Hi, we want our own desk voice companion for the web shop: a little white ball with a round colour screen that listens, answers out loud and shows a face while it talks. It works over Wi-Fi, wakes by voice, and needs a talk button for noisy rooms. Plan on 20,000 a year. People will have it next to a keyboard, so keep it within 55 mm each way and 50 g, not counting the cable. The picture should be at least 28 mm across and face someone sitting 600 mm away with their eyes about 400 mm above the desk. From the front I want to see no joints and no screws. It runs from an ordinary USB-C cable at 5 V, about 3 W, in rooms up to 35 °C, and it should stand on a shelf that is 5° out of level.

Most returns on gadgets like this are cracked screens, loose charging ports and dead buttons. So: a 30 N thumb on the screen, 20 N when the plug is shoved home, and 20 N on the talk button, all without harm. It also has to survive a 1 m drop in its carton. When one does come back, we want to open it and swap a board without wrecking the case.

Parts and assembly together should stay under $12, or the shop price doesn't work. Our maker is a small electronics assembler with a moulding shop next door. Assembly is by hand at a bench, and their moulds can have two side slides at most.

# The design

**What the desk, the parcel and the thumb ask**

Seen from 600 mm away and 400 mm up, a screen about 29 mm above the desk should lean back by atan(371/600) = 32°. I set its normal 30° above level. Three hand loads size the structure: 30 N on the window, 20 N along the plug and 20 N on the button. The carton drop asks that no load path runs through the display's glass.

**The screen sets the size of the ball**

A 0.99 inch round panel shows only 25 mm, so I take the standard 1.28 inch one, with a 32.4 mm picture. Its driver ledge reaches 20.3 mm below the centre, and the flex folds round just beyond it. That needs a bore of about 43.8 mm at the window. With a 0.8 mm white rim, the cut face is 45.5 mm across.

A 50 mm ball with that face is 35.4 mm deep. One of 46 mm would be 26.5 mm deep. After 10.4 mm for the display and main board and 2.6 mm for the wall, 13.5 mm is left. The speaker, tipped 38° to the screen's normal, takes 20 sin 38° + 5.5 cos 38° = 16.6 mm. A 55 mm ball would be 43 mm deep and show no more picture. So it is 50 mm.

**One shell, filled through its face**

Two half-balls would be easy to fill, but they put a joint round the outside and need a second large mould. I make the shell in one piece and pass everything through the window opening. The 40 mm main board goes through it flat.

The inside must then draw out through the face. It runs straight back with 1° of draft and turns spherical only behind the equator. The wall is 2.6 mm at the rear and 3.25 mm at the equator. The extra thickness costs cooling time and may sink. That stays open until trial shells come out clean; if they don't, the gate or the packing must change. The mould parts at the equator, so its steel must be matched well there.

The two permitted slides go to the microphone slot and the button's hole. The other hollows in the outside draw with the cavity: the grille holes run along the draw, and the plug's relief is open at the bottom.

**A window that takes a thumb**

The window is 1.5 mm acrylic, taped to the rim of a moulded carrier. Supported at 18.5 mm radius, with a modulus of 3.2 GPa, it sags 0.48 mm under 30 N at the centre. The tape and foam leave 0.7 mm of air above the panel. A 1.2 mm sheet would sag 0.94 mm and touch it. Under a 10 mm fingertip the stress is about 18 MPa, which acrylic bears.

Clamping the panel from behind would send screw load and shocks through its glass. Instead a foam ring hangs it on the window, with 0.2 mm of play round it and 0.4 mm behind. Three screws clamp the carrier and main board onto pillars, and four more rests in the shell carry the rim between them.

**A plug that pushes on the shell, not on solder alone**

The main board lies parallel to the screen, so none of its edges faces the low rear. The USB-C socket gets its own 14 mm wide board, falling 10° to the rear. The board lies on two rails, between a 1.1 mm wall at the port and a clamp at its front edge.

The push meets the clamp at 20° to its screws, so 20 cos 20° = 18.8 N lifts it, or 9.4 N per screw, only 0.3 MPa round its 4.8 mm of thread. The board is 14 mm wide and the screws are 21.6 mm apart, so the bending moment is 9.4 × (10.8 − 3.5) = 69 N·mm. Counting only the 1.7 mm of ABS over the slot, that gives about 21 MPa, roughly half its strength.

**A button on a ball that weighs nothing**

The unit weighs 0.40 N, and the switch clicks at 2.2 N. One finger would push the ball away, so the button sits on the left side and is pinched against a thumb. A button on top could press toward the desk, but the antenna is there and the board is cut away beneath it.

The key is soft TPU. It has 0.25 mm of free travel and 0.2 mm for the switch. Then its pip gives 0.4 mm, and the flange lands on the main board's edge. At a modulus of about 10 MPa the pip pushes back with 2.0 mm² × 10 × 0.4/1.4 = 5.7 N, so the switch is spared most of a 20 N press. The board's edge meets the flange off its axis, so the key may tilt under a hard press.

**Hearing the user over its own voice**

The speaker fires to the rear and the microphone's slot is low at the front, about 46 mm from the middle of the grille. The speaker is a closed-box type, taped to a seat so that its sound leaves only through 19 holes of 1.3 mm. They open 14% of the diaphragm's area. A silicone boot seals the duct from the slot to the microphone, so that sound inside the ball stays out of it.

**Heat and radio in a closed ball**

I estimate 0.9 W at the main board in long talk and 50 K/W to the room: 35 + 45 = 80 °C. The radio module is rated to 85 °C with error correction on its RAM switched on. There are no vents, so the margin is thin: 1.0 W would use it up. The board's steady heat must be measured, and above that it needs a heat spreader.

The antenna stands out over the board's top edge, and the screws stay about 10 mm away. The speaker's box is still only 4.2 mm behind it and the panel 6.6 mm in front. Range will suffer, by how much isn't shown. I have to measure it in the closed ball; if it falls short, the module needs a separate antenna.

**Where the $12 goes**

At 20,000 a year, moulds pay for the ABS shell, carrier and clamp, the TPU button and foot, and the silicone boot. The price rules out a second shell half and a moulded window. The window is laser-cut from hard-coated sheet and printed black on its back, and the tapes, gaskets and meshes are die-cut, so none of these needs a mould. The panel, speaker, radio module, switch and connectors are stock items. All five screws are the same 2.2 × 13.

**Filling it and opening it again**

The shell lies face up. The speaker is pressed onto its seat, then the port board slides into the port and gets its clamp and two screws. The button goes in from the inside, and the main board drops onto two pins.

A six-core and a two-core lead, each 42 mm long, reach over the rim. They pass through notches in the board and plug in from the front. The carrier, with the boot in it, takes the other three screws. The display stands on the rim while its flex is latched, and then shuts like a lid.

To open a unit, a suction cup lifts the window, with the panel on it, off the carrier's rim, and the flex is unlatched. The carrier and boards then come out by their screws. The window needs new tape every time, and a new foam ring too, because the panel hangs on the same tape.

**Check against the brief**

- Size, 55 mm each way: met, 50 mm wide, 48.4 mm high and about 45 mm deep, without the cable.
- Mass, 50 g: met by estimate, 41 g with the plug.
- Picture, 28 mm: met, 32.4 mm.
- Facing the user: met, within 2°.
- Waking by voice: not shown. The firmware must cancel the speaker's sound, and waking is to be tried while the ball talks.
- No joint or screw in front: met by layout; only the window's own edge and the microphone's slot show. The parting line depends on the mould's finish.
- 5 V and 3 W: to be tested. It means 0.6 A, under the fuse's 1.1 A, but a resettable fuse holds less when it is hot. Its rating at the port board's temperature must stay above 0.6 A, or a larger one goes in.
- 35 °C room: to be tested, with about 5 K in hand at the radio module; the panel and the speaker must be checked at that heat too.
- 5° shelf: to be tested. The centre of mass is level with the ball's centre and about 3 mm behind it, and the plug moves it about 2 mm further back. On a 17 mm pad under the ball's middle that would leave atan(3.5/23.5), about 8°. So the foot is 26 mm across and set 4.5 mm to the rear, where the ball hides it, and the ball tips back only at atan(12.5/23.5) = 28°. A flat pad of that width would fold at its edge, so the foot is moulded, with a rim that backs up against the ball. On the sloping shelf the weight still resists only 0.40 × (12.5 cos 5° − 23.5 sin 5°) = 4.2 N·mm. There is no ballast, so a stiff cable can still turn the ball. Before release I try it on that shelf with stiff cables, facing each way; if it turns, 9 g are left for ballast.
- 30 N on the screen: holds at the centre by calculation, for a cool sheet of full thickness. At 1.32 mm, or at 2.2 GPa when warm, it would touch the panel, so both must be checked, or the foam made thicker. The carrier's rim is open for 16 mm at six o'clock, and a push there is to be tested.
- 20 N on the plug: clamp and screws hold by calculation; the socket's solder is to be tested.
- 20 N on the button: to be tested, because of the off-axis stop.
- 1 m carton drop: to be tested.
- Board swap: to be tested. Nothing in the case has to be broken, but the window must come off its tape whole, and tape and foam ring are renewed.
- Two slides: met, both used.
- $12: not costed; parts, moulding and bench time must be priced before release. The single shell, cut window, die-cut seals and stock parts serve it.

design.py (build123d, millimetres) builds the pieces and their assembly, and ends with product, the parts list, where each made piece names the folder of its shop programs. Its other words: bodies: what moves as one, the first standing still; joins: how the copies of a body hold; joints: a tree, each at 0 in the pose drawn; holds_by: the pair that keeps a setting, or hand, or load; flexible: thin and springy; stops: copies that meet at the end of a range; followers: pushed along until they touch; cables: drawn only; order: each copy with the way it comes from, and how far; show: about six seconds of the product at work; comes_out: pulls right out; bends: pressed aside as the other moves; in_place: wound, tied or threaded where it sits; yearly: how many are made in a year; spec: the ratings, loads, sizes and flows of such a product; turn: leaves its place by turning. Part 1 of 2:

FILE: design.py
"""Round-screen AI voice companion: a seamless white ball with a leaning window, powered through USB-C."""

from functools import cache
from math import acos, cos, degrees, hypot, radians, sin, sqrt, tan

from build123d import *


# Sizes that end in _Z run along the screen's normal from the ball's centre, those in _H up from the desk.
# The port and its board are sized as if level, and then tipped as one deck about the socket's mouth.

# Ball
BALL_R = 25
CENTRE_H = 23.5
TILT = 30  # the screen's normal above level
FACE_Z = 10.4
RIM_FILLET = 0.3
DRAFT, RIB_DRAFT = 1, 0.6
FIT = 0.15  # play on each side of a part in its moulded seat
LEAD_IN = 0.3
WALL = 2.6  # it grows by a quarter toward the equator
BORE_R = 21.75  # at the equator; the core draws straight out through the face
RIB, ROOT_FILLET = 1.2, 0.3
RELIEF_W, RELIEF_R = 12, 21.55  # in the rim at six o'clock, for the panel's ledge
SLOT_W, SLOT_T, SLOT_Z = 5, 1, 4.1  # microphone inlet

# Foot
PAD_D, PAD_T = 26, 0.8
PAD_BACK, PAD_RIM = 4.5, 2.5  # it is set so far to the rear, and its rim rises so high under the ball
FLOOR_H = PAD_T + WALL

# Window and display, from the face inward: the panel is bonded to the window, and nothing pushes on its back
WINDOW_D, APERTURE_D = 43.5, 33
WINDOW_T = 1.5
TAPE_T = 0.2
GASKET_D, GASKET_BORE, GASKET_T = 36.4, 33.4, 0.5
LCD_D, LCD_LENGTH, LCD_LEDGE_W = 35.6, 38.1, 11.7  # standard 1.28 inch GC9A01 panel
GLASS_T, DRIVER_LEDGE_T, BACKLIGHT_T = 1.1, 0.3, 0.5
TAPE_Z = FACE_Z - WINDOW_T - TAPE_T
LCD_TOP_Z = TAPE_Z - GASKET_T
LCD_Z = LCD_TOP_Z - GLASS_T - BACKLIGHT_T
LCD_END = LCD_D / 2 - LCD_LENGTH
FLEX_W, FLEX_T, FLEX_END_T = 6.5, 0.1, 0.3  # standard tail of 12 contacts at 0.5 pitch, with a stiffened end
FOLD_R = 0.55  # the flex comes folded round the backlight, and clears the bore by 0.7

# Thread-forming screws 2.2, and their bosses
SCREW_D, SCREW_L, SCREW_POINT, HEAD_D, HEAD_T = 2.2, 13, 1.8, 4.2, 1.8
PILOT_D, CLEAR_D, BOSS_D = 1.75, 2.4, 4.4
THREAD_L = 2.2 * SCREW_D  # of full thread in the pilot; above it the boss is cored wider
BOSS_FLOOR = 0.7 * WALL  # what is left under the cored hole

# Carrier: a frame that bears the window, and clamps the main board on the shell's bosses
CARRIER_R, CARRIER_T, OPENING_R = 21.7, 1.4, 13.5
CARRIER_LEAD_IN = 0.5  # its mould parts at the top of this
GATE_FLAT_X = CARRIER_R - 0.6  # its gate lies on a flat of the rim, so that the stub clears the shell's bore
LCD_PLAY, LCD_FLOAT = 0.2, 0.4  # round the panel, and behind it, where the flex runs
CARRIER_Z = LCD_Z - LCD_FLOAT - CARRIER_T
PILLAR_R, PILLAR_ANGLES = 17.3, (0, 172, 295)  # their screws stand 10 or more from the antenna
CUP_BORE, CUP_WALL, CUP_FLOOR = HEAD_D + 0.4, 1, 1.2  # the screws' heads lie sunk in cups
KEY_R, KEY_ANGLE = 20.5, 150
REST_R, REST_W, REST_ANGLES = 20.3, 1.4, (70, 110, 204, 240)  # they bear a push on the window between the pillars
CORING_R, CORING_DEPTH = 20, 2.3
CORING_ARCS = ((16, 47), (77, 26), (117, 26), (188, 9), (211, 22), (311, 33))  # start and sweep
RIM_GAP_W = 16  # the rim is open where the panel's ledge lies

# Main board
BOARD_D, BOARD_T, BOARD_Z = 40, 1, 0
BOARD_TOP_Z = BOARD_Z + BOARD_T
TONGUE_W, TONGUE_END = 8, -20.8  # carries the microphone
PIN_R, PIN_ANGLES, PIN_D, PIN_HOLE_D = 17.7, (30, 150), 1.2, 1.4  # two pins of the shell locate it
MODULE_Y, MODULE_SIZE, ANTENNA_L = 4.6, (18, 25.5, 0.8), 6  # ESP32-S3-WROOM-1
ANTENNA_Y = MODULE_Y + MODULE_SIZE[1] / 2 - ANTENNA_L  # the board ends here, and the antenna stands out over its edge
CAN_Y, CAN_SIZE = -2.9, (15.8, 17.6, 2.3)  # the module's shield
FLEX_SOCKET_Y, FLEX_SOCKET_SIZE = -4.6, (9.1, 5.6, 2)  # Hirose FH12-12S-0.5SH
FLEX_ENTRY, FLEX_GRIP = 0.9, 3  # its slot's height above the board, and its depth
SUPPLY_MOUTH, SPEAKER_MOUTH = (12, -7.3), (-11, -11)  # the leads' sockets lie on its front and face outward
NOTCH_GAP = 2.3  # from each mouth to the notch through which its lead comes forward

# Microphone and its boot
MIC_Y, MIC_HOLE_D = -18.4, 0.7  # the sound hole
MIC_SIZE, MIC_OFFSET = (3.76, 4.72, 1.3), 0.94  # Knowles SPM0687, bottom port
MESH_D, MESH_T, FILM_T = 4.4, 0.1, 0.1  # each mesh sticks by a ring of adhesive film
BOOT_W, BOOT_BACK, BOOT_CORNER, BOOT_LEAD_IN = 7.5, 1.8, 0.5, 0.6  # its back lies so far behind the sound hole
BOOT_SQUEEZE, BOOT_GRIP = 0.3, 0.1  # of its nose and its bead, and of each side in the nest
BOOT_NOSE_R = BORE_R + BOOT_SQUEEZE + 0.05
BEAD_D, BEAD_T = 3.2, 0.45  # round the sound hole; it alone is squeezed against the board
DUCT_D, MOUTH_MARGIN = 1.8, 0.2  # the duct's mouth is so much wider than the slot all round
NEST_T, NEST_DEPTH = 1, 2
BOOT_Z = BOARD_TOP_Z + FILM_T + MESH_T + BEAD_T - BOOT_SQUEEZE
BOOT_T = CARRIER_Z + CARRIER_LEAD_IN - BOOT_Z

# Speaker: its axis runs from the ball's centre to the rear
SPEAKER_RISE = 8  # degrees above level
SPEAKER_D, SPEAKER_T, DIAPHRAGM_D = 20, 5.5, 15
SPEAKER_TERMINALS = [(4.5, -5), (6, -5)]
SEAT_OUT, SEAT_BORE, SEAT_RIB = 20, 16, 3.2
SEAL_BORE, SEAL_T = 14, 0.5
SPEAKER_OUT = SEAT_OUT - FILM_T - MESH_T - SEAL_T
GRILLE_D, GRILLE_PITCH, GRILLE_RINGS = 1.3, 2.6, 2

# Port, to the USB Type-C standard
PORT_H, PORT_Y = 10, 18.5  # the middle of the socket's mouth
PORT_DROP = 10  # degrees by which the plug falls to the rear
USB_OUTSIDE, USB_INSIDE, USB_TONGUE = (8.94, 3.16), (8.34, 2.56), (6.69, 0.7)
USB_LENGTH, USB_DEPTH, USB_CENTRE = 7.35, 6.2, 1.68  # the last from its axis to the board
USB_PLUG, USB_PLUG_BORE, USB_PLUG_LENGTH = (8.25, 2.4), (6.83, 1.3), 6.65
USB_TONGUE_L = 4.45
LATCH_AT, LATCH_BITE, LATCH_ARM, LATCH_T = -4, 0.35, 0.3, 0.5  # the plug's side latches, in the tongue's notches
PORT_HOLE, PORT_RELIEF, PORT_WALL = (9.4, 3.7, 1.2), (13, 7), 1.1
PLUG_BODY, PLUG_BODY_L, SLEEVE_D, SLEEVE_L = (11.5, 6), 22, 5.8, 15
CABLE_D = 3.2

# Port board: both sockets hang under it. It lies on two rails, between the port's wall and the clamp
PORT_BOARD_H = PORT_H + USB_CENTRE
PORT_BOARD_W, PORT_BOARD_FRONT, PORT_BOARD_REAR = 14, 2, PORT_Y - PORT_WALL
PORT_SOCKET_AT = (0, 5.5)
RAIL_X, GUIDE_L, GUIDE_PLAY = 5.7, 2, 0.2
CLAMP_X, CLAMP_W, CLAMP_T = 10.8, 6.8, 3  # its screws stand in line with the board's front edge
SLOT_DEPTH, SPIGOT_L = 1.1, 0.7  # so deep it takes the board's edge, and the tops of its two bosses
FINGER_W = 2  # it shuts the gap to the left pillar, and keeps the speaker's lead down

# Talk button, low on the left side: a soft key, pinched between finger and thumb
BUTTON_X, BUTTON_Y, BUTTON_Z = -20.9, -3, BOARD_Z - 1  # the middle of its seat, about the screen's normal
BUTTON_D, BUTTON_L, BUTTON_FILLET, FLANGE_D, FLANGE_T = 4, 3.7, 0.8, 5.4, 0.8
PIP_D, PIP_L, BUTTON_GAP = 1.6, 1.4, 0.25  # the gap keeps the switch open wherever the board comes to lie
PIP_GIVE = 0.4  # once the switch has closed, the pip gives so far, at about 6 N, and the flange lands on the board's edge
DIMPLE_R, DIMPLE_DEPTH = 16, 1.2  # for the fingertip
SWITCH_SIZE, STEM_SIZE, STEM_OUT, SWITCH_TRAVEL = (3.5, 2.9, 1.35), (1.7, 1.6, 0.8), 0.65, 0.2  # Panasonic EVQP7C
SWITCH_PEG_D, SWITCH_PEG_L, SWITCH_PEG_PITCH, SWITCH_HOLE_D = 0.6, 0.5, 1.8, 0.7  # its two pegs stand in the board
BUTTON_TRAVEL = BUTTON_GAP + SWITCH_TRAVEL + PIP_GIVE
BUTTON_STOP_X = BUTTON_X + FLANGE_T + BUTTON_TRAVEL
STEM_X = BUTTON_X + FLANGE_T + PIP_L + BUTTON_GAP
SWITCH_X = STEM_X + STEM_OUT + SWITCH_SIZE[1] / 2

# Leads, with JST SH connectors
SH_PITCH, SH_W, SH_SOCKET_T, SH_MATED_T, SH_GRIP = 1, 2.9, 4.25, 6.3, 3
SH_PLUG_W, SH_NOSE_W, SH_KEY, SH_TIGHT = 2.8, 1.8, (0.6, 0.3), 0.04
LEAD_POLES, SPEAKER_POLES, WIRE_D = 6, 2, 0.7

HEAD = Pos(0, 0, CENTRE_H) * Rot(90 - TILT, 0, 0)  # places what is built about the screen's normal
DECK = Pos(0, PORT_Y, PORT_H) * Rot(-PORT_DROP, 0, 0) * Pos(0, -PORT_Y, -PORT_H)  # places what is built about the port
BOARD_EDGE = (HEAD.inverse() * DECK * Pos(0, PORT_BOARD_FRONT, PORT_BOARD_H + BOARD_T / 2)).position
CLAMP_Y, CLAMP_Z = BOARD_EDGE.Y, BOARD_EDGE.Z - SLOT_DEPTH
CLAMP_SCREWS = [(side * CLAMP_X, CLAMP_Y) for side in (-1, 1)]
ON_BASE = (Align.CENTER, Align.CENTER, Align.MIN)
THROUGH = 2 * BALL_R


def in_shell(plane):
    """A plane given on the desk, in the shell's own coordinates."""
    return Plane(HEAD.inverse() * plane.location)


def level(height):
    """A level plane, facing up."""
    return Plane.XY.offset(height)


def on_deck(plane):
    """A plane given on the port's deck, as it lies on the desk."""
    return Plane(DECK * plane.location)


def rearward(y, height, x=0):
    """A plane across the plug's axis, facing the rear; its own y points up, its own x to the left."""
    return on_deck(Plane((x, y, height), x_dir=(-1, 0, 0), z_dir=(0, 1, 0)))


def leftward(x):
    """A plane across the button's axis, facing left, in the shell's own coordinates."""
    return Plane((x, BUTTON_Y, BUTTON_Z), x_dir=(0, -1, 0), z_dir=(-1, 0, 0))


def speaker_plane(out):
    """A plane across the speaker's axis, facing outward."""
    axis = Vector(0, cos(radians(SPEAKER_RISE)), sin(radians(SPEAKER_RISE)))
    return Plane(Vector(0, 0, CENTRE_H) + axis * out, x_dir=(-1, 0, 0), z_dir=axis)


def polar(radius, angle):
    return radius * cos(radians(angle)), radius * sin(radians(angle))


def spokes(radius, angles):
    """Places on a circle, each with its x pointing outward."""
    return [Rot(0, 0, angle) * Pos(radius, 0) for angle in angles]


def lean(height, angle=DRAFT):
    """How far a drafted wall moves over a height."""
    return height * tan(radians(angle))


# ---------------------------------------------------------------- shell


@cache
def shell_skin():
    """The ball, less the slices for its face and its foot."""
    with BuildPart() as skin:
        Sphere(BALL_R)
        split(bisect_by=Plane.XY.offset(FACE_Z), keep=Keep.BOTTOM)
        fillet(skin.faces().filter_by(Plane.XY).edges(), RIM_FILLET)
        split(bisect_by=in_shell(level(PAD_T)), keep=Keep.TOP)
    return skin.part


def rear_block(x, width, y, top, corner=0):
    """A block on the port's deck, from y to the rear and from top down; its flanks lean, so that the mould draws."""
    foot = width / 2 + lean(top + WALL, 3 * DRAFT)
    with BuildPart() as block:
        with BuildSketch(in_shell(rearward(y, 0, x))) as section:
            Polygon((-foot, -WALL), (foot, -WALL), (width / 2, top), (-width / 2, top), align=None)
            if corner:
                fillet(section.vertices().group_by(Axis.Y)[-1], corner)
        extrude(amount=BALL_R)
    return block.part


def wall_rib(angle, radius, top, width, aside=0):
    """A rib along the draw, which runs at an angle from a radius out into the wall."""
    with BuildPart() as rib:
        with BuildSketch(Plane(Pos(0, 0, top) * Rot(0, 0, angle))):
            with Locations((radius, aside)):
                Rectangle(BALL_R - radius, width, align=(Align.MIN, Align.CENTER))
        extrude(amount=-BALL_R, taper=-RIB_DRAFT)
    return rib.part


def port_rails():
    """Two rails under the port board, each tied to one of the clamp's bosses."""
    with BuildPart() as rails:
        with BuildSketch(Plane.XY.offset(CLAMP_Z - FIT)):
            with Locations((RAIL_X - RIB / 2, CLAMP_Y - RIB / 2)):
                Rectangle(RIB, BALL_R / 2, align=Align.MIN)
                Rectangle(CLAMP_X - RAIL_X, RIB, align=Align.MIN)
        extrude(amount=-BALL_R, taper=-RIB_DRAFT)
        split(bisect_by=in_shell(on_deck(level(PORT_BOARD_H))), keep=Keep.BOTTOM)
        mirror(about=Plane.YZ)
    return rails.part


def boss_hole(x, y, top, head):
    """A boss is cored down to the wall: wide for the shank of the screw whose head bears at z = head, then as its pilot."""
    step = head - SCREW_L + SCREW_POINT + THREAD_L
    floor = -sqrt((BALL_R - BOSS_FLOOR) ** 2 - (hypot(x, y) + PILOT_D / 2) ** 2)
    r, taper = PILOT_D / 2, lean(THREAD_L / 2, RIB_DRAFT)
    with BuildPart() as hole:
        with BuildSketch(Plane.XZ):
            Polygon((0, top), (0, floor), (r + taper - lean(step - floor, RIB_DRAFT), floor), (r + taper, step),
                    (CLEAR_D / 2 - lean(top - step, RIB_DRAFT), step + LEAD_IN), (CLEAR_D / 2, top), align=None)
        revolve(axis=Axis.Z)
    return hole.part


@cache
def shell_room():
    """The room inside the shell, with all that stands in it"""
    knee = DRAFT + degrees(acos(BORE_R * cos(radians(DRAFT)) / (BALL_R - WALL)))
    top = FACE_Z + 1
    bosses = [(*polar(PILLAR_R, angle), BOARD_Z, BOARD_TOP_Z + CUP_FLOOR) for angle in PILLAR_ANGLES]
    bosses += [(x, y, CLAMP_Z + SPIGOT_L, CLAMP_Z + CLAMP_T) for x, y in CLAMP_SCREWS]
    with BuildPart() as room:
        # drafted bore and spherical back
        with BuildSketch(Plane.XZ):
            with BuildLine():
                Polyline((0, WALL - BALL_R), (0, top), (BORE_R + lean(top), top), polar(BALL_R - WALL, -knee))
                CenterArc((0, 0), BALL_R - WALL, -90, 90 - knee)
            make_face()
        revolve(axis=Axis.Z)
        split(bisect_by=in_shell(level(FLOOR_H)), keep=Keep.TOP)

        # relief for the panel's ledge
        with BuildSketch(Plane.XY.offset(top)):
            RectangleRounded(RELIEF_W, RELIEF_R, 0.5, align=(Align.CENTER, Align.MAX))
        extrude(amount=CARRIER_Z - top, taper=DRAFT)

        # three pillars under the main board and two bosses for the clamp stand off the wall
        for x, y, height, _ in bosses:
            with BuildSketch(Plane.XY.offset(height)):
                with Locations((x, y)):
                    Circle(BOSS_D / 2)
            extrude(amount=-BALL_R, taper=-RIB_DRAFT, mode=Mode.SUBTRACT)
        for angle in PILLAR_ANGLES:
            add(wall_rib(angle, PILLAR_R, BOARD_Z - 2 * LEAD_IN, RIB), mode=Mode.SUBTRACT)

        # two ribs with pins locate the main board; four rests and a key take the carrier
        for angle in PIN_ANGLES:
            add(wall_rib(angle, PIN_R - PIN_D, BOARD_Z, REST_W), mode=Mode.SUBTRACT)
        with BuildSketch(Plane.XY.offset(BOARD_Z)):
            with Locations(*spokes(PIN_R, PIN_ANGLES)):
                Circle(PIN_D / 2)
        extrude(amount=BOARD_T, mode=Mode.SUBTRACT)
        with Locations(*[Pos(0, 0, BOARD_TOP_Z) * place for place in spokes(PIN_R, PIN_ANGLES)]):
            Cone(PIN_D / 2, PIN_D / 2 - LEAD_IN, 2 * LEAD_IN, align=ON_BASE, mode=Mode.SUBTRACT)
        for angle in REST_ANGLES:
            add(wall_rib(angle, REST_R, CARRIER_Z, REST_W), mode=Mode.SUBTRACT)
        add(wall_rib(KEY_ANGLE, KEY_R, LCD_TOP_Z, RIB), mode=Mode.SUBTRACT)

        # speaker seat with its front chamber, two ribs beside it and a rest below
        with BuildSketch(in_shell(speaker_plane(SEAT_OUT))):
            Circle(SPEAKER_D)
        extrude(amount=BALL_R - SEAT_OUT, mode=Mode.SUBTRACT)
        add(speaker_chamber())
        with BuildSketch(in_shell(speaker_plane(SEAT_OUT - SEAT_RIB))):
            with GridLocations(SPEAKER_D + RIB + 3 * FIT, 0, 2, 1):
                Rectangle(RIB, 2 * SPEAKER_D)
        extrude(amount=2 * SEAT_RIB, taper=-1.3 * DRAFT, mode=Mode.SUBTRACT)
        with BuildSketch(in_shell(speaker_plane(SEAT_OUT - SEAT_RIB / 2))):
            with Locations((0, -SPEAKER_D / 2 - FIT)):
                Rectangle(RIB, SEAT_RIB, align=(Align.CENTER, Align.MAX))
        extrude(amount=2 * SEAT_RIB, taper=-1.3 * DRAFT, mode=Mode.SUBTRACT)

        # the port's wall; rails and guides for the port board
        add(rear_block(0, PORT_RELIEF[0] + 2 * RIB, PORT_BOARD_REAR, PORT_H + PORT_RELIEF[1] / 2 + RIB), mode=Mode.SUBTRACT)
        add(port_rails(), mode=Mode.SUBTRACT)
        for side in (-1, 1):
            add(rear_block(side * ((PORT_BOARD_W + RIB) / 2 + GUIDE_PLAY), RIB, PORT_BOARD_REAR - GUIDE_L, PORT_BOARD_H + BOARD_T), mode=Mode.SUBTRACT)

        # a flat seat for the button's flange, and a rib on which it lies until the main board is in
        reach = FLANGE_D / 2 + FIT
        add(wall_rib(180, lean(2 * reach, RIB_DRAFT) - BUTTON_X, BUTTON_Z + reach, 2 * reach, -BUTTON_Y), mode=Mode.SUBTRACT)
        add(wall_rib(180, -BUTTON_STOP_X, BUTTON_Z - reach, RIB, -BUTTON_Y), mode=Mode.SUBTRACT)

        for x, y, height, head in bosses:
            with Locations((x, y)):
                add(boss_hole(x, y, height, head))
    return room.part


def speaker_chamber():
    """The cone between the speaker's seat and the grille."""
    with BuildPart() as chamber:
        with BuildSketch(in_shell(speaker_plane(SEAT_OUT))):
            Circle(SEAT_BORE / 2)
        extrude(amount=BALL_R - SEAT_OUT, taper=45)
        with Locations(Rot(0, 0, 90)):
            Sphere(BALL_R - WALL, mode=Mode.INTERSECT)
    return chamber.part


def port_hole(depth):
    """The opening for the USB-C socket, from its mouth inward"""
    with BuildPart() as hole:
        with BuildSketch(in_shell(rearward(PORT_Y, PORT_H))):
            RectangleRounded(*PORT_HOLE)
        extrude(amount=-depth)
    return hole.part


@cache
def outer_hollows():
    """The plug's relief and the grille, which the cavity forms"""
    slant, rows = radians(TILT + SPEAKER_RISE), range(-GRILLE_RINGS, GRILLE_RINGS + 1)
    grille = [(GRILLE_PITCH * (i + j / 2), (BALL_R - WALL) * sin(slant) + GRILLE_PITCH * j * sin(radians(60)) * cos(slant))
              for i in rows for j in rows if abs(i + j) <= GRILLE_RINGS]
    with BuildPart() as hollows:
        add(rear_block(0, PORT_RELIEF[0], PORT_Y, PORT_H + PORT_RELIEF[1] / 2, corner=2))
        with BuildSketch(Plane.XY.offset(-BALL_R)):
            with Locations(*grille):
                Circle(GRILLE_D / 2 + lean(BALL_R / 4))
        extrude(amount=BALL_R / 2, taper=DRAFT)
    return hollows.part


@cache
def button_opening():
    """The button's guide, and the dimple in which its tip stays within the ball's outline"""
    floor = BALL_R - DIMPLE_DEPTH
    outward = leftward(-sqrt(floor ** 2 - BUTTON_Y ** 2 - BUTTON_Z ** 2)).origin.normalized()
    with BuildPart() as opening:
        with BuildSketch(leftward(BUTTON_X + FIT)):
            Circle(BUTTON_D / 2 + FIT)
        extrude(amount=BALL_R + BUTTON_X, taper=-DRAFT / 2)
        with Locations(outward * (floor + DIMPLE_R)):
            Sphere(DIMPLE_R, rotation=(0, 0, 180))
    return opening.part


@cache
def slot_opening():
    """The microphone's inlet under the window."""
    with BuildPart() as opening:
        with BuildSketch(Plane.XZ.offset(BORE_R - 1)):
            with Locations((0, SLOT_Z)):
                SlotOverall(SLOT_W, SLOT_T)
        extrude(amount=BALL_R - BORE_R + 3, taper=-DRAFT / 2)
    return opening.part


def make_shell():
    with BuildPart() as shell:
        add(shell_skin())
        add(shell_room(), mode=Mode.SUBTRACT)
        add(outer_hollows(), mode=Mode.SUBTRACT)
        add(port_hole(PORT_WALL + WALL), mode=Mode.SUBTRACT)
        add(button_opening(), mode=Mode.SUBTRACT)
        add(slot_opening(), mode=Mode.SUBTRACT)
    return shell.part


# ---------------------------------------------------------------- flat pieces


def disc(diameter, thickness, bore=0):
    with BuildPart() as flat:
        with BuildSketch():
            Circle(diameter / 2)
            if bore:
                Circle(bore / 2, mode=Mode.SUBTRACT)
        extrude(amount=thickness)
    return flat.part


def make_window():
    """Its back is printed black outside the aperture."""
    return disc(WINDOW_D, WINDOW_T)


def make_window_tape():
    """Black double-sided tape, rolled on to the window's print; it sticks the window to the carrier's rim."""
    return disc(WINDOW_D, TAPE_T, APERTURE_D)


def make_display_gasket():
    """Foam tape: it hangs the panel on the window, and keeps dust out by its bond on both faces, without a squeeze."""
    return disc(GASKET_D, GASKET_T, GASKET_BORE)


def make_speaker_gasket():
    """Closed-cell foam tape: it holds the speaker, and seals by its bond on both faces."""
    return disc(SPEAKER_D, SEAL_T, SEAL_BORE)


def make_speaker_mesh():
    return disc(SPEAKER_D, MESH_T)


def make_speaker_tape():
    """It sticks the bare mesh to the seat, and is open before the diaphragm"""
    return disc(SPEAKER_D, FILM_T, SEAT_BORE)


def make_microphone_mesh():
    return disc(MESH_D, MESH_T)


def make_microphone_tape():
    """It sticks the bare mesh to the board, and is open over the sound hole"""
    return disc(MESH_D, FILM_T, DUCT_D)


# ---------------------------------------------------------------- foot, carrier, boot and button


def make_foot_pad():
    """It sticks to the ball's flat, with its long side under the port; its rim backs up against the ball when that leans"""
    with BuildPart() as ball:
        with Locations((0, 0, CENTRE_H)):
            Sphere(BALL_R + FIT)
        split(bisect_by=level(PAD_T), keep=Keep.TOP)
    with BuildPart() as foot:
        with BuildSketch():
            with Locations((0, PAD_BACK)):
                Circle(PAD_D / 2)
        extrude(amount=PAD_RIM, taper=DRAFT)
        add(ball.part, mode=Mode.SUBTRACT)
    return foot.part


def lcd_outline(play=0):
    """The round panel, with shoulders that run at a tangent down to its driver ledge."""
    r, corner = LCD_D / 2 + play, Vector(LCD_LEDGE_W / 2 + play / 2, LCD_END - play)
    angle = degrees(acos(r / corner.length) - acos(corner.X / corner.length))
    x, y = polar(r, angle)
    with BuildSketch() as outline:
        with BuildLine():
            ThreePointArc((x, y), (0, r), (-x, y))
            Polyline((-x, y), (-corner.X, corner.Y), (corner.X, corner.Y), (x, y))
        make_face()
    return outline.sketch


def cup_bores():
    """The rooms for the screws' heads, in the carrier's coordinates."""
    seat = BOARD_TOP_Z + CUP_FLOOR
    with BuildPart() as bores:
        with BuildSketch(Plane.XY.offset(seat - CARRIER_Z)):
            with Locations(*spokes(PILLAR_R, PILLAR_ANGLES)):
                Circle(CUP_BORE / 2)
        extrude(amount=FACE_Z - seat, taper=-DRAFT)
    return bores.part


def make_carrier():
    """A frame round the panel; the flex's socket is reached, and the frame lifted out, through its opening. z = 0 is its underside"""
    height, land, drop = TAPE_Z - CARRIER_Z, LCD_TOP_Z - LEAD_IN - CARRIER_Z, CARRIER_Z - BOARD_TOP_Z
    floor, rim, lead = Plane.XY.offset(CARRIER_T), GASKET_D / 2 + LCD_PLAY, CARRIER_LEAD_IN
    with BuildPart() as carrier:
        # the ring, with a lead-in below, a step that clears the gasket and a rim for the tape
        with BuildSketch(Plane.XZ):
            Polygon((OPENING_R + lean(lead), 0), (CARRIER_R - lead, 0), (CARRIER_R, lead), (CARRIER_R - lean(height), height), (rim + FIT, height), (rim, land),
                    (LCD_D / 2, land - 2 * LEAD_IN), (OPENING_R + lean(land), land - 2 * LEAD_IN), (OPENING_R, lead), align=None)
        revolve(axis=Axis.Z)

        # the panel's pocket, open at the ledge
        with BuildSketch(floor):
            add(lcd_outline(LCD_PLAY))
        extrude(amount=height, taper=-DRAFT, mode=Mode.SUBTRACT)
        with BuildSketch(floor):
            Rectangle(RIM_GAP_W, BALL_R, align=(Align.CENTER, Align.MAX))
        extrude(amount=height, taper=-DRAFT, mode=Mode.SUBTRACT)

        # the keyway
        with BuildSketch(Plane(Rot(0, 0, KEY_ANGLE))):
            with Locations((KEY_R - 2 * FIT, 0)):
                Rectangle(BOSS_D, RIB + 2 * FIT, align=(Align.MIN, Align.CENTER))
        extrude(amount=height, taper=-DRAFT, mode=Mode.SUBTRACT)

        # the flat for the gate, drafted both ways from the parting
        with BuildSketch(Plane.XZ):
            Polygon((GATE_FLAT_X - lean(lead), 0), (BALL_R, 0), (BALL_R, height), (GATE_FLAT_X - lean(height - lead), height), (GATE_FLAT_X, lead), align=None)
        extrude(amount=CARRIER_R, both=True, mode=Mode.SUBTRACT)

        # the rim is cored out from behind
        with BuildSketch():
            for start, sweep in CORING_ARCS:
                with BuildLine(mode=Mode.PRIVATE):
                    arc = CenterArc((0, 0), CORING_R, start, sweep)
                SlotArc(arc, RIB)
        extrude(amount=CORING_DEPTH, taper=DRAFT, mode=Mode.SUBTRACT)
        fillet(carrier.edges().filter_by_position(Axis.Z, CORING_DEPTH - 0.01, CORING_DEPTH + 0.01).filter_by(Plane.XY), ROOT_FILLET)

        # three cups for the screws stand on the main board
        with BuildSketch(Plane.XY.offset(-drop)):
            with Locations(*spokes(PILLAR_R, PILLAR_ANGLES)):
                Circle(CUP_BORE / 2 + CUP_WALL)
        extrude(amount=drop, taper=-DRAFT)

        # a sunk nest grips the microphone boot, and backs it up to its nose
        with BuildSketch():
            with Locations((0, MIC_Y + NEST_T / 2)):
                RectangleRounded(BOOT_W + 2 * (NEST_T - BOOT_GRIP), 2 * BOOT_BACK + NEST_T, BOOT_CORNER)
        extrude(amount=-NEST_DEPTH, taper=DRAFT)
        with BuildSketch(Plane.XY.offset(lead)):
            with Locations((0, MIC_Y + BOOT_BACK)):
                Rectangle(BOOT_W - 2 * BOOT_GRIP, BOOT_W, align=(Align.CENTER, Align.MAX))
        extrude(amount=-NEST_DEPTH - lead, taper=-DRAFT, mode=Mode.SUBTRACT)

        add(cup_bores(), mode=Mode.SUBTRACT)
        with Locations(*spokes(PILLAR_R, PILLAR_ANGLES)):
            Hole(CLEAR_D / 2)
    return carrier.part


def make_port_clamp():
    """Its slot takes the port board's front edge: the slot's end stops the plug's push squarely, and its flank holds the board on the rails.
    It sits on the tops of two bosses; z = 0 is its underside"""
    slant = TILT - PORT_DROP
    edge, up, along = Vector(0, SLOT_DEPTH), Vector(polar(1, slant)), Vector(polar(1, slant - 90))
    upper, lower = edge + up * BOARD_T / 2, edge - up * (BOARD_T / 2 + FIT)
    to_pillar = Vector(polar(PILLAR_R, PILLAR_ANGLES[1])) - Vector(CLAMP_SCREWS[0])
    with BuildPart() as clamp:
        with BuildSketch():
            SlotCenterToCenter(2 * CLAMP_X, CLAMP_W)
        extrude(amount=CLAMP_T, taper=DRAFT)
        with BuildSketch():
            with Locations((-CLAMP_X, 0)):
                RectangleRounded(to_pillar.length - BOSS_D / 2 - 2 * FIT, FINGER_W, 0.5, rotation=Vector(1, 0).get_angle(to_pillar), align=(Align.MIN, Align.CENTER))
        extrude(amount=CLAMP_T / 2, taper=DRAFT)
        with BuildSketch(Plane.YZ):
            Polygon(lower, (lower.X - 2 * LEAD_IN, -lower.Y), upper + along * CLAMP_T, upper, align=None)
        extrude(amount=PORT_BOARD_W / 2 + FIT, both=True, mode=Mode.SUBTRACT)
        with GridLocations(2 * CLAMP_X, 0, 2, 1):
            Cone(BOSS_D / 2 + LEAD_IN, BOSS_D / 2 + 0.05, LEAD_IN, align=ON_BASE, mode=Mode.SUBTRACT)
            Cylinder(BOSS_D / 2 + 0.05, SPIGOT_L, align=ON_BASE, mode=Mode.SUBTRACT)
            Hole(CLEAR_D / 2)
    return clamp.part


def boot_duct():
    """The duct narrows from the shell's slot to the microphone; the origin lies over the board's sound hole."""
    mouth, half = BOOT_NOSE_R + MIC_Y, SLOT_W / 2 + MOUTH_MARGIN
    with BuildPart() as duct:
        with BuildSketch(Plane.XY.offset(SLOT_Z - BOOT_Z)):
            Polygon((-DUCT_D / 2, DUCT_D / 2), (-half, -mouth), (half, -mouth), (DUCT_D / 2, DUCT_D / 2), align=None)
        extrude(amount=SLOT_T / 2 + MOUTH_MARGIN, both=True)
    return duct.part


def make_microphone_boot():
    """It seals the way from the slot to the sound hole"""
    with BuildPart() as boot:
        with BuildSketch():
            with Locations((0, BOOT_BACK)):
                RectangleRounded(BOOT_W, BOOT_W, BOOT_CORNER, align=(Align.CENTER, Align.MAX))
            with Locations((0, -MIC_Y)):
                Circle(BOOT_NOSE_R, mode=Mode.INTERSECT)
        extrude(amount=BOOT_T)
        chamfer(boot.edges().group_by(Axis.Z)[0].sort_by(Axis.Y)[0], BOOT_LEAD_IN)
        with BuildSketch():
            Circle(BEAD_D / 2)
        extrude(amount=-BEAD_T, taper=25)
        add(boot_duct(), mode=Mode.SUBTRACT)
        with Locations((0, 0, -BEAD_T)):
            Cylinder(DUCT_D / 2 - 0.05, BEAD_T + SLOT_Z - BOOT_Z, align=ON_BASE, mode=Mode.SUBTRACT)
    return boot.part


def make_button():
    """z = 0 is the face of the flange that bears on the shell"""
    with BuildPart() as button:
        with BuildSketch():
            Circle(BUTTON_D / 2)
        extrude(amount=BUTTON_L, taper=DRAFT / 2)
        fillet(button.edges().sort_by(Axis.Z)[-1], BUTTON_FILLET)
        with BuildSketch():
            Circle(FLANGE_D / 2)
        extrude(amount=-FLANGE_T, taper=DRAFT)
        with BuildSketch(Plane.XY.offset(-FLANGE_T)):
            Circle(PIP_D / 2)
        extrude(amount=-PIP_L, taper=DRAFT)
    return button.part


# ---------------------------------------------------------------- boards


def main_board_outline():
    """Cut away under the antenna, notched for the two leads, and flat where it stops the button."""
    with BuildSketch() as outline:
        Circle(BOARD_D / 2)
        Rectangle(TONGUE_W, -TONGUE_END, align=(Align.CENTER, Align.MAX))
        with Locations((0, ANTENNA_Y)):
            Rectangle(THROUGH, BALL_R, align=(Align.CENTER, Align.MIN), mode=Mode.SUBTRACT)
        for (x, y), poles, side in ((SUPPLY_MOUTH, LEAD_POLES, 1), (SPEAKER_MOUTH, SPEAKER_POLES, -1)):
            with Locations((x + side * (NOTCH_GAP + BALL_R / 2), y + (poles + 1) * SH_PITCH / 2)):
                Rectangle(BALL_R, BALL_R, align=(Align.CENTER, Align.MAX), mode=Mode.SUBTRACT)
        fillet(outline.vertices(), 0.5)
        with Locations((BUTTON_STOP_X, BUTTON_Y + FLANGE_D / 2 + 1)):
            RectangleRounded(FLANGE_D, 2 * FLANGE_D, 1, align=Align.MAX, mode=Mode.SUBTRACT)
    return outline.sketch


def make_main_board():
    """Controller, codec, amplifier, step-down converter and talk switch; the top side faces the panel"""
    with BuildPart() as board:
        with BuildSketch():
            add(main_board_outline())
            with Locations(*spokes(PILLAR_R, PILLAR_ANGLES)):
                Circle(CLEAR_D / 2, mode=Mode.SUBTRACT)
            with Locations(*spokes(PIN_R, PIN_ANGLES)):
                Circle(PIN_HOLE_D / 2, mode=Mode.SUBTRACT)
            with Locations(*[(SWITCH_X + side * SWITCH_PEG_PITCH / 2, BUTTON_Y) for side in (-1, 1)]):
                Circle(SWITCH_HOLE_D / 2, mode=Mode.SUBTRACT)
            with Locations((0, MIC_Y)):
                Circle(MIC_HOLE_D / 2, mode=Mode.SUBTRACT)
        extrude(amount=BOARD_T)
    return board.part


def port_board_outline():
    with BuildSketch() as outline:
        with Locations((0, PORT_BOARD_FRONT)):
            RectangleRounded(PORT_BOARD_W, PORT_BOARD_REAR - PORT_BOARD_FRONT, 0.8, align=(Align.CENTER, Align.MIN))
    return outline.sketch


def make_port_board():
    """USB-C inlet and its protection"""
    with BuildPart() as board:
        with BuildSketch():
            add(port_board_outline())
        extrude(amount=BOARD_T)
    return board.part


# ---------------------------------------------------------------- bought parts


def make_lcd_backlight():
    with BuildPart() as backlight:
        with BuildSketch():
            add(lcd_outline())
        extrude(amount=BACKLIGHT_T)
    return backlight.part


def make_lcd_glass():
    """The rear sheet of glass runs on as the ledge to which the flex is bonded."""
    with BuildPart() as glass:
        with BuildSketch():
            add(lcd_outline())
        extrude(amount=DRIVER_LEDGE_T)
        with BuildSketch(Plane.XY.offset(DRIVER_LEDGE_T)):
            Circle(LCD_D / 2 - 0.1)
        extrude(amount=GLASS_T - DRIVER_LEDGE_T)
    return glass.part


def make_lcd_flex():
    """From the panel's ledge round the backlight, through the carrier's opening and into the socket"""
    top, entry = LCD_Z + BACKLIGHT_T + DRIVER_LEDGE_T + FLEX_T / 2, BOARD_TOP_Z + FLEX_ENTRY
    under, mouth = top - 2 * FOLD_R, FLEX_SOCKET_Y - FLEX_SOCKET_SIZE[1] / 2
    radius = (under - entry) / 2
    with BuildPart() as flex:
        with BuildLine(Plane.YZ) as way:
            Line((LCD_END + 2, top), (LCD_END, top))
            ThreePointArc((LCD_END, top), (LCD_END - FOLD_R, top - FOLD_R), (LCD_END, under))
            Line((LCD_END, under), (-OPENING_R, under))
            TangentArc((-OPENING_R, under), (radius - OPENING_R, under - radius), tangent=(1, 0))
            TangentArc((radius - OPENING_R, under - radius), (2 * radius - OPENING_R, entry), tangent=(0, -1))
            Line((2 * radius - OPENING_R, entry), (mouth + FLEX_GRIP, entry))
        with BuildSketch(Plane.XZ.offset(-LCD_END - 2)):
            with Locations((0, top)):
                Rectangle(FLEX_W, FLEX_T)
        sweep(path=way.wire())
        with Locations((0, mouth - 0.5, entry)):
            Box(FLEX_W, FLEX_GRIP + 0.5, FLEX_END_T, align=(Align.CENTER, Align.MIN, Align.CENTER))
    return flex.part


def make_flex_socket():
    with BuildPart() as socket:
        Box(*FLEX_SOCKET_SIZE, align=ON_BASE)
        with Locations((0, -FLEX_SOCKET_SIZE[1] / 2, FLEX_ENTRY)):
            Box(FLEX_W + 0.05, 2 * FLEX_GRIP, FLEX_END_T, mode=Mode.SUBTRACT)
        with Locations((0, -FLEX_SOCKET_SIZE[1] / 2, FLEX_SOCKET_SIZE[2])):
            Box(FLEX_W / 2, 1, 1, mode=Mode.SUBTRACT)  # nail grip of the latch
    return socket.part


def make_radio_module():
    """The module's own board; the antenna lies in the end that the shield leaves free."""
    with BuildPart() as module:
        Box(*MODULE_SIZE, align=ON_BASE)
    return module.part


def make_radio_shield():
    with BuildPart() as can:
        Box(*CAN_SIZE, align=ON_BASE)
        fillet(can.edges().filter_by(Axis.Z) + can.edges().group_by(Axis.Z)[-1], 0.3)
    return can.part


def make_microphone():
    """The origin is its sound port, on the board."""
    with BuildPart() as microphone:
        with Locations((0, MIC_OFFSET)):
            Box(*MIC_SIZE, align=ON_BASE)
        fillet(microphone.edges().filter_by(Axis.Z), 0.3)
        Cylinder(MIC_HOLE_D / 2, MIC_SIZE[2] / 2, align=ON_BASE, mode=Mode.SUBTRACT)
    return microphone.part


def make_speaker():
    """Its front is z = 0, and its closed box lies below."""
    with BuildPart() as speaker:
        with BuildSketch():
            Circle(SPEAKER_D / 2)
        extrude(amount=-SPEAKER_T)
        fillet(speaker.edges().sort_by(Axis.Z)[0], 0.8)
        Hole(DIAPHRAGM_D / 2, depth=1)
        with BuildSketch(Plane.XY.offset(-1)):
            Circle(DIAPHRAGM_D / 3)
        extrude(amount=0.5, taper=75)  # the diaphragm's dome
        with BuildSketch(Plane.XY.offset(-SPEAKER_T)):
            with Locations(*SPEAKER_TERMINALS):
                Rectangle(1.1, 2)
        extrude(amount=-0.3)
    return speaker.part


def sh_nose(poles, more=0):
    """The section of a JST SH plug, with its key."""
    with BuildSketch() as nose:
        Rectangle((poles + 1) * SH_PITCH + more, SH_NOSE_W + more)
        with Locations((poles * SH_PITCH / 2, SH_NOSE_W / 2), (-poles * SH_PITCH / 2, SH_NOSE_W / 2)):
            Rectangle(SH_KEY[0] + more, 2 * SH_KEY[1] + more)
    return nose.sketch


def sh_socket(poles):
    with BuildPart() as socket:
        Box((poles + 2) * SH_PITCH, SH_W, SH_SOCKET_T, align=ON_BASE)
        with BuildSketch(Plane.XY.offset(SH_SOCKET_T)):
            add(sh_nose(poles))
        extrude(amount=-SH_GRIP, mode=Mode.SUBTRACT)
    return socket.part


def sh_plug(poles):
    """It has its socket's origin."""
    with BuildPart() as plug:
        with BuildSketch(Plane.XY.offset(SH_SOCKET_T)):
            add(sh_nose(poles, SH_TIGHT))
        extrude(amount=-SH_GRIP)
        with BuildSketch(Plane.XY.offset(SH_SOCKET_T)):
            Rectangle((poles + 1) * SH_PITCH + SH_TIGHT, SH_PLUG_W)
        extrude(amount=SH_MATED_T - SH_SOCKET_T)
    return plug.part


def make_lead_socket():
    return sh_socket(LEAD_POLES)


def make_supply_socket():
    """The side-entry socket has the same housing, lying on its flank."""
    return sh_socket(LEAD_POLES)


def make_lead_plug():
    return sh_plug(LEAD_POLES)


def make_speaker_socket():
    return sh_socket(SPEAKER_POLES)


def make_speaker_plug():
    return sh_plug(SPEAKER_POLES)


def make_talk_switch():
    with BuildPart() as switch:
        Box(*SWITCH_SIZE, align=ON_BASE)
        depth = STEM_SIZE[1] - STEM_OUT + SWITCH_TRAVEL
        with Locations((0, SWITCH_SIZE[1] / 2, SWITCH_SIZE[2] / 2)):
            Box(STEM_SIZE[0] + 0.1, 2 * depth, STEM_SIZE[2] + 0.1, mode=Mode.SUBTRACT)
        with GridLocations(0, SWITCH_PEG_PITCH, 1, 2):
            Cylinder(SWITCH_PEG_D / 2, SWITCH_PEG_L, align=(Align.CENTER, Align.CENTER, Align.MAX))
    return switch.part


def make_switch_stem():
    """The origin is its tip."""
    with BuildPart() as stem:
        Box(*STEM_SIZE, align=(Align.CENTER, Align.MAX, Align.CENTER))
    return stem.part


def make_usb_socket():
    """USB Type-C receptacle; its mouth is z = 0."""
    with BuildPart() as socket:
        with BuildSketch():
            SlotOverall(*USB_OUTSIDE)
        extrude(amount=-USB_LENGTH)
        with Locations((0, 0, -USB_LENGTH)):  # its foot on the board
            Box(USB_OUTSIDE[0] - USB_OUTSIDE[1] - 1, USB_CENTRE, USB_LENGTH - 2 * PORT_WALL, align=(Align.CENTER, Align.MIN, Align.MIN))
        with BuildSketch():
            SlotOverall(*USB_INSIDE)
        extrude(amount=-USB_DEPTH, mode=Mode.SUBTRACT)
        with BuildSketch(Plane.XY.offset(-USB_DEPTH)):
            Rectangle(*USB_TONGUE)
        extrude(amount=USB_TONGUE_L)
        extrude(latch_teeth(), amount=USB_TONGUE[1] / 2, both=True, mode=Mode.SUBTRACT)
    return socket.part


def make_usb_plug():
    """USB Type-C plug's shell; z = 0 is the socket's mouth."""
    with BuildPart() as plug:
        with BuildSketch(Plane.XY.offset(-USB_DEPTH)):
            SlotOverall(*USB_PLUG)
        extrude(amount=USB_PLUG_LENGTH)
        chamfer(plug.edges().group_by(Axis.Z)[0], 0.2)
        with BuildSketch(Plane.XY.offset(-USB_DEPTH)):
            Rectangle(*USB_PLUG_BORE)
        extrude(amount=USB_TONGUE_L + LEAD_IN, mode=Mode.SUBTRACT)
        with BuildSketch(Plane.XY.offset(LATCH_AT - 1)):
            Rectangle(USB_PLUG_BORE[0] + 2 * LATCH_ARM + 2 * LATCH_BITE, LATCH_T)
        extrude(amount=-LATCH_AT + 0.5, mode=Mode.SUBTRACT)
    return plug.part


def latch_teeth():
    """Two teeth with flanks of 30 degrees, which point at the tongue's edges."""
    root, run = USB_PLUG_BORE[0] / 2, LATCH_BITE / tan(radians(30))
    with BuildSketch(Plane.XZ) as teeth:
        Polygon((root, LATCH_AT - run), (root, LATCH_AT + run), (root - LATCH_BITE, LATCH_AT), align=None)
        mirror(about=Plane.YZ)
    return teeth.sketch


def make_plug_latch():
    """The U-shaped spring inside the plug; z = 0 is the socket's mouth."""
    gap, length = USB_PLUG_BORE[0], 0.5 - LATCH_AT - LEAD_IN
    with BuildPart() as latch:
        with BuildSketch(Plane.XZ):
            with Locations((0, -0.5)):
                Rectangle(gap + 2 * LATCH_ARM, length, align=(Align.CENTER, Align.MAX))
            with Locations((0, -1)):
                Rectangle(gap, length, align=(Align.CENTER, Align.MAX), mode=Mode.SUBTRACT)
        extrude(amount=LATCH_T / 2, both=True)
        extrude(latch_teeth(), amount=LATCH_T / 2, both=True)
    return latch.part


def make_plug_grip():
    """The plug's overmould, with its bend relief; z = 0 is the socket's mouth."""
    start = USB_PLUG_LENGTH - USB_DEPTH
    with BuildPart() as grip:
        with BuildSketch(Plane.XY.offset(start)):
            SlotOverall(*PLUG_BODY)
        extrude(amount=PLUG_BODY_L)
        fillet(grip.edges().group_by(Axis.Z)[-1], 0.4)
        with BuildSketch(Plane.XY.offset(start + PLUG_BODY_L)):
            Circle(SLEEVE_D / 2)
        extrude(amount=SLEEVE_L, taper=2.5)
    return grip.part


def make_screw():
    """Pan-head screw for plastics; z = 0 is under its head."""
    with BuildPart() as part:
        Cylinder(HEAD_D / 2, HEAD_T, align=ON_BASE)
        fillet(part.edges().sort_by(Axis.Z)[-1], 0.7)
        with BuildSketch(Plane.XY.offset(HEAD_T)):
            Rectangle(2.2, 0.5)
            Rectangle(0.5, 2.2)
        extrude(amount=-1, mode=Mode.SUBTRACT)
        Cylinder(SCREW_D / 2, SCREW_L - SCREW_POINT, align=(Align.CENTER, Align.CENTER, Align.MAX))
        with Locations((0, 0, -SCREW_L)):
            Cone(0.2, SCREW_D / 2, SCREW_POINT, align=ON_BASE)
    return part.part


# ---------------------------------------------------------------- places


def at_face(z, x=0, y=0):
    return HEAD * Pos(x, y, z)


def behind_board(x, y):
    """On the main board's rear side, facing away from the panel."""
    return at_face(BOARD_Z, x, y) * Rot(0, 180, 0)


def facing_out(x, y):
    """A side-entry socket on the main board's front, whose mouth lies at x, y and faces the nearer side."""
    way = 1 if x > 0 else -1
    return HEAD * Plane((x, y, BOARD_TOP_Z + SH_W / 2), x_dir=(0, way, 0), z_dir=(way, 0, 0)).offset(-SH_SOCKET_T).location

PORT = rearward(PORT_Y, PORT_H).location
SPEAKER = speaker_plane(SPEAKER_OUT).location
PORT_SOCKET = DECK * Pos(*PORT_SOCKET_AT, PORT_BOARD_H) * Rot(180, 0, 0)
SWITCH = behind_board(SWITCH_X, BUTTON_Y) * Rot(0, 0, -90)

if __name__ == "__main__":
    lead_plug, screw = make_lead_plug(), make_screw()
    assembly = Compound(children=[
        HEAD * make_shell(),  # Shell-1
        Location() * make_foot_pad(),  # Foot pad-1
        at_face(FACE_Z - WINDOW_T) * make_window(),  # Window-1
        at_face(TAPE_Z) * make_window_tape(),  # Window tape-1
        at_face(LCD_TOP_Z) * make_display_gasket(),  # Display gasket-1
        at_face(LCD_Z + BACKLIGHT_T) * make_lcd_glass(),  # LCD glass-1
        at_face(LCD_Z) * make_lcd_backlight(),  # LCD backlight-1
        at_face(0) * make_lcd_flex(),  # LCD flex-1
        at_face(CARRIER_Z) * make_carrier(),  # Carrier-1
        *[at_face(BOARD_TOP_Z + CUP_FLOOR) * place * screw for place in spokes(PILLAR_R, PILLAR_ANGLES)],  # Screw
        at_face(BOARD_Z) * make_main_board(),  # Main board-1
        at_face(BOARD_TOP_Z, 0, FLEX_SOCKET_Y) * make_flex_socket(),  # Flex socket-1
        behind_board(0, MODULE_Y) * make_radio_module(),  # Radio module-1
        behind_board(0, MODULE_Y) * Pos(0, CAN_Y, MODULE_SIZE[2]) * make_radio_shield(),  # Radio shield-1
        behind_board(0, MIC_Y) * make_microphone(),  # Microphone-1
        at_face(BOARD_TOP_Z, 0, MIC_Y) * make_microphone_tape(),  # Microphone tape-1
        at_face(BOARD_TOP_Z + FILM_T, 0, MIC_Y) * make_microphone_mesh(),  # Microphone mesh-1
        at_face(BOOT_Z, 0, MIC_Y) * make_microphone_boot(),  # Microphone boot-1
        facing_out(*SUPPLY_MOUTH) * make_supply_socket(),  # Supply socket-1
        facing_out(*SUPPLY_MOUTH) * lead_plug,  # Lead plug-1
        facing_out(*SPEAKER_MOUTH) * make_speaker_socket(),  # Speaker socket-1
        facing_out(*SPEAKER_MOUTH) * make_speaker_plug(),  # Speaker plug-1
        SWITCH * make_talk_switch(),  # Talk switch-1
        SWITCH * Pos(0, SWITCH_X - STEM_X, SWITCH_SIZE[2] / 2) * make_switch_stem(),  # Switch stem-1
        HEAD * leftward(BUTTON_X).location * make_button(),  # Button-1
        SPEAKER * make_speaker(),  # Speaker-1
        SPEAKER * make_speaker_gasket(),  # Speaker gasket-1
        SPEAKER * Pos(0, 0, SEAL_T) * make_speaker_mesh(),  # Speaker mesh-1
        SPEAKER * Pos(0, 0, SEAL_T + MESH_T) * make_speaker_tape(),  # Speaker tape-1
        DECK * Pos(0, 0, PORT_BOARD_H) * make_port_board(),  # Port board-1
        at_face(CLAMP_Z, 0, CLAMP_Y) * make_port_clamp(),  # Port clamp-1
        *[at_face(CLAMP_Z + CLAMP_T, x, y) * screw for x, y in CLAMP_SCREWS],  # Screw
        PORT_SOCKET * make_lead_socket(),  # Lead socket-1
        PORT_SOCKET * lead_plug,  # Lead plug-2
        PORT * make_usb_socket(),  # USB socket-1
        PORT * make_usb_plug(),  # USB plug-1
        PORT * make_plug_latch(),  # Plug latch-1
        PORT * make_plug_grip(),  # Plug grip-1
    ])


def point(place, x=0, y=0, z=0):
    return list((place * Pos(x, y, z)).position)


def heading(place, x=0, y=0, z=0):
    return list(((place * Pos(x, y, z)).position - place.position).normalized())


def across(poles):
    """Where a connector's wires lie, from left to right."""
    return [(k - (poles - 1) / 2) * SH_PITCH for k in range(poles)]


NORMAL = [0, -cos(radians(TILT)), sin(radians(TILT))]
INWARD = [-v for v in NORMAL]
DOWN, REAR, FRONT, RIGHT = [0, 0, -1], [0, 1, 0], [0, -1, 0], [1, 0, 0]
PLUG_OUT, DECK_UP = [0, *polar(1, -PORT_DROP)], [0, *polar(1, 90 - PORT_DROP)]
PLUG_IN, DECK_DOWN = [-v for v in PLUG_OUT], [-v for v in DECK_UP]

# Both leads are 42 long, so that their free plugs reach over the rim. Their slack lies low in the ball, 12 or more from the antenna.
# Their ways about the screen's normal: a place, the heading there, and the step from one wire to the next
PORT_LEAD_WAY = [((-1.8, -15.3, -11.2), (-0.5, -0.4, 0.7), (1.1, 0.2, 0)),
                 ((-4.3, -13.8, -6), (0.1, 0.5, 0.9), (0.5, 1, 0.2)),
                 ((-1.3, -12.4, -2.8), (0.9, 0.3, 0.3), (0.3, 1, 0.1)),
                 ((8.1, -10.6, -2.5), (1, 0.1, -0.1), (0.4, 0.9, 0.3)),
                 ((15.4, -9.4, -3.3), (0.9, 0.3, 0.4), (0.2, 1, 0.1)),
                 ((17.1, -7.9, 0.3), (-0.3, 0.3, 0.9), (0.1, 1, 0))]
SPEAKER_LEAD_WAY = [((-8.5, 1.9, -10.2), (-0.9, -0.3, 0.3), (-0.2, 0.8, 0.5)),
                    ((-15, -3.8, -11.3), (-0.1, -0.9, -0.4), (-0.7, 0, 0.7)),
                    ((-11.9, -13.7, -8.6), (-0.3, -0.4, 0.9), (-0.7, -0.7, 0)),
                    ((-16.5, -11.4, 0.3), (0.5, 0.2, 0.8), (0.1, -1, 0))]


def wire(colour, start, way, pole, socket):
    """One core of a lead: from its start along the lead's way, and into its plug on the main board."""
    through = [["ball", point(HEAD, *(Vector(at) + Vector(step) * pole)), heading(HEAD, *toward)] for at, toward, step in way]
    return {"d": WIRE_D, "finish": f"{colour} plastic", "through": [["ball", *start], *through, ["ball", point(socket, pole, 0, SH_MATED_T), heading(socket, z=-1)]]}


LCD = "1.28 inch round LCD 240 x 240, GC9A01, with LED backlight 3 V 40 mA and 12-way flex"
RADIO = "Wi-Fi controller module ESP32-S3-WROOM-1-N16R8, 3.3 V 0.4 W"  # with error correction on its RAM switched on, it is rated to 85 C
TACT = "side-push tactile switch EVQP7C01P, 12 V 50 mA, 2.2 N"
CABLE = "USB-C cable 5 V 3 A"

product = {
    "name": "Round-screen AI voice companion",
    "yearly": 20000,
    "pieces": {
        "Shell": {"folder": "shell", "material": "ABS", "finish": "white plastic"},
        "Foot pad": {"folder": "foot_pad", "material": "TPU", "finish": "#d8d8d8 rubber"},  # as the button
        "Window": {"folder": "window", "material": "acrylic", "finish": "clear"},
        "Window tape": {"folder": "window_tape", "material": "PET", "finish": "#020202 plastic"},
        "Display gasket": {"folder": "display_gasket", "material": "foam", "finish": "black foam"},
        "Carrier": {"folder": "carrier", "material": "ABS", "finish": "black plastic"},
        "Port clamp": {"folder": "port_clamp", "material": "ABS", "finish": "black plastic"},
        "Main board": {"folder": "main_board", "material": "FR4", "finish": "green"},
        "Port board": {"folder": "port_board", "material": "FR4", "finish": "green"},
        "Microphone boot": {"folder": "microphone_boot", "material": "silicone", "finish": "#d8d8d8 rubber"},
        "Microphone mesh": {"folder": "microphone_mesh", "material": "fabric", "finish": "black fabric"},
        "Microphone tape": {"folder": "microphone_tape", "material": "PET", "finish": "black plastic"},
        "Speaker gasket": {"folder": "speaker_gasket", "material": "foam", "finish": "black foam"},
        "Speaker mesh": {"folder": "speaker_mesh", "material": "fabric", "finish": "black fabric"},
        "Speaker tape": {"folder": "speaker_tape", "material": "PET", "finish": "black plastic"},
        "Button": {"folder": "button", "material": "TPU", "finish": "white plastic"},  # 85 Shore A
        "LCD glass": {"bought": LCD, "material": "glass", "finish": "#c8f0ff plastic", "grams": 2.1},
        "LCD backlight": {"bought": LCD, "material": "PC", "finish": "black plastic", "grams": 1.4},
        "LCD flex": {"bought": LCD, "material": "copper on polyimide", "finish": "#c8781e plastic", "grams": 0.1, "flexible": True},
        "Flex socket": {"bought": "FPC connector Hirose FH12-12S-0.5SH, 12 contacts 0.5 A", "material": "LCP with phosphor bronze contacts", "finish": "#d9c9a3 plastic", "grams": 0.2},
        "Radio module": {"bought": RADIO, "finish": "black plastic", "grams": 1.5},
        "Radio shield": {"bought": RADIO, "finish": "nickel", "grams": 1.2},
        "Microphone": {"bought": "MEMS microphone Knowles SPM0687LR5H-1, 3.3 V", "finish": "nickel", "grams": 0.05},
        "Speaker": {"bought": "boxed speaker 20 x 5.5, 8 ohm 1 W, with lead", "finish": "black plastic", "grams": 3.5},
        "Lead socket": {"bought": "socket JST BM06B-SRSS-TB, 1 A", "finish": "#efe8d6 plastic", "grams": 0.15},
        "Supply socket": {"bought": "socket JST SM06B-SRSS-TB, 1 A", "finish": "#efe8d6 plastic", "grams": 0.15},
        "Lead plug": {"bought": "plug JST SHR-06V-S, 1 A", "finish": "white plastic", "grams": 0.1},
        "Speaker socket": {"bought": "socket JST SM02B-SRSS-TB, 1 A", "finish": "#efe8d6 plastic", "grams": 0.08},
        "Speaker plug": {"bought": "plug JST SHR-02V-S, 1 A", "finish": "white plastic", "grams": 0.05},
        "Talk switch": {"bought": TACT, "finish": "stainless steel", "grams": 0.03},
        "Switch stem": {"bought": TACT, "finish": "black plastic", "grams": 0.005},
        "USB socket": {"bought": "USB-C socket GCT USB4105, 5 V 3 A", "finish": "stainless steel", "grams": 0.6},
        "USB plug": {"bought": CABLE, "finish": "nickel", "grams": 0.6},
        "Plug latch": {"bought": CABLE, "material": "stainless spring steel 301", "finish": "stainless steel", "grams": 0.02, "flexible": True},
        "Plug grip": {"bought": CABLE, "finish": "white plastic", "grams": 2},
        "Screw": {"bought": "TAPPING 2.2x13"},
    },
    "bodies": {"ball": ["Shell-1"], "button": ["Button-1"], "stem": ["Switch stem-1"], "plug": ["USB plug-1", "Plug latch-1", "Plug grip-1"]},
    "joins": [
        # the tapes and the gaskets come with their adhesive; the meshes are bare, and so is the moulded pad, which is stuck on with instant glue
        ["Foot pad-1", "Shell-1", "glue"],
        ["Window-1", "Window tape-1", "glue"],
        ["Window tape-1", "Carrier-1", "glue"],
        ["Display gasket-1", "Window tape-1", "glue"],
        ["LCD glass-1", "Display gasket-1", "glue"],
        ["Microphone tape-1", "Main board-1", "glue"],
        ["Microphone mesh-1", "Microphone tape-1", "glue"],
        ["Speaker tape-1", "Shell-1", "glue"],
        ["Speaker mesh-1", "Speaker tape-1", "glue"],
        ["Speaker gasket-1", "Speaker mesh-1", "glue"],
        ["Speaker-1", "Speaker gasket-1", "glue"],
        *[[part, "Main board-1", "solder"] for part in ("Radio module-1", "Flex socket-1", "Microphone-1", "Supply socket-1", "Speaker socket-1", "Talk switch-1")],
        *[[part, "Port board-1", "solder"] for part in ("USB socket-1", "Lead socket-1")],
        # the plugs go in by hand, hold by their contacts' friction and can be pulled again
        ["Lead plug-1", "Supply socket-1", "press"],
        ["Lead plug-2", "Lead socket-1", "press"],
        ["Speaker plug-1", "Speaker socket-1", "press"],
    ],
    "joints": [
        {"name": "talk", "type": "slide", "on": "ball", "moves": "button", "at": point(HEAD, BUTTON_X, BUTTON_Y, BUTTON_Z), "axis": RIGHT, "range": [0, BUTTON_TRAVEL]},
        {"name": "switch", "type": "slide", "on": "ball", "moves": "stem", "at": point(SWITCH, z=SWITCH_SIZE[2] / 2), "axis": RIGHT, "range": [0, SWITCH_TRAVEL]},
        {"name": "unplug", "type": "slide", "on": "ball", "moves": "plug", "at": [0, PORT_Y, PORT_H], "axis": PLUG_OUT, "range": [0, USB_PLUG_LENGTH],
         "comes_out": True, "holds_by": ["Plug latch-1", "USB socket-1"]},
    ],
    "followers": [{"joint": "switch", "between": ["Switch stem-1", "Button-1"], "toward": -1}],
    "bends": [["Plug latch-1", "USB socket-1"], ["Button-1", "Switch stem-1"]],
    "stops": [
        {"joint": "talk", "at": 0, "between": ["Button-1", "Shell-1"]},
        {"joint": "talk", "at": BUTTON_TRAVEL, "between": ["Button-1", "Main board-1"]},
        {"joint": "switch", "at": SWITCH_TRAVEL, "between": ["Switch stem-1", "Talk switch-1"]},
        {"joint": "unplug", "at": 0, "between": ["USB plug-1", "USB socket-1"]},
    ],
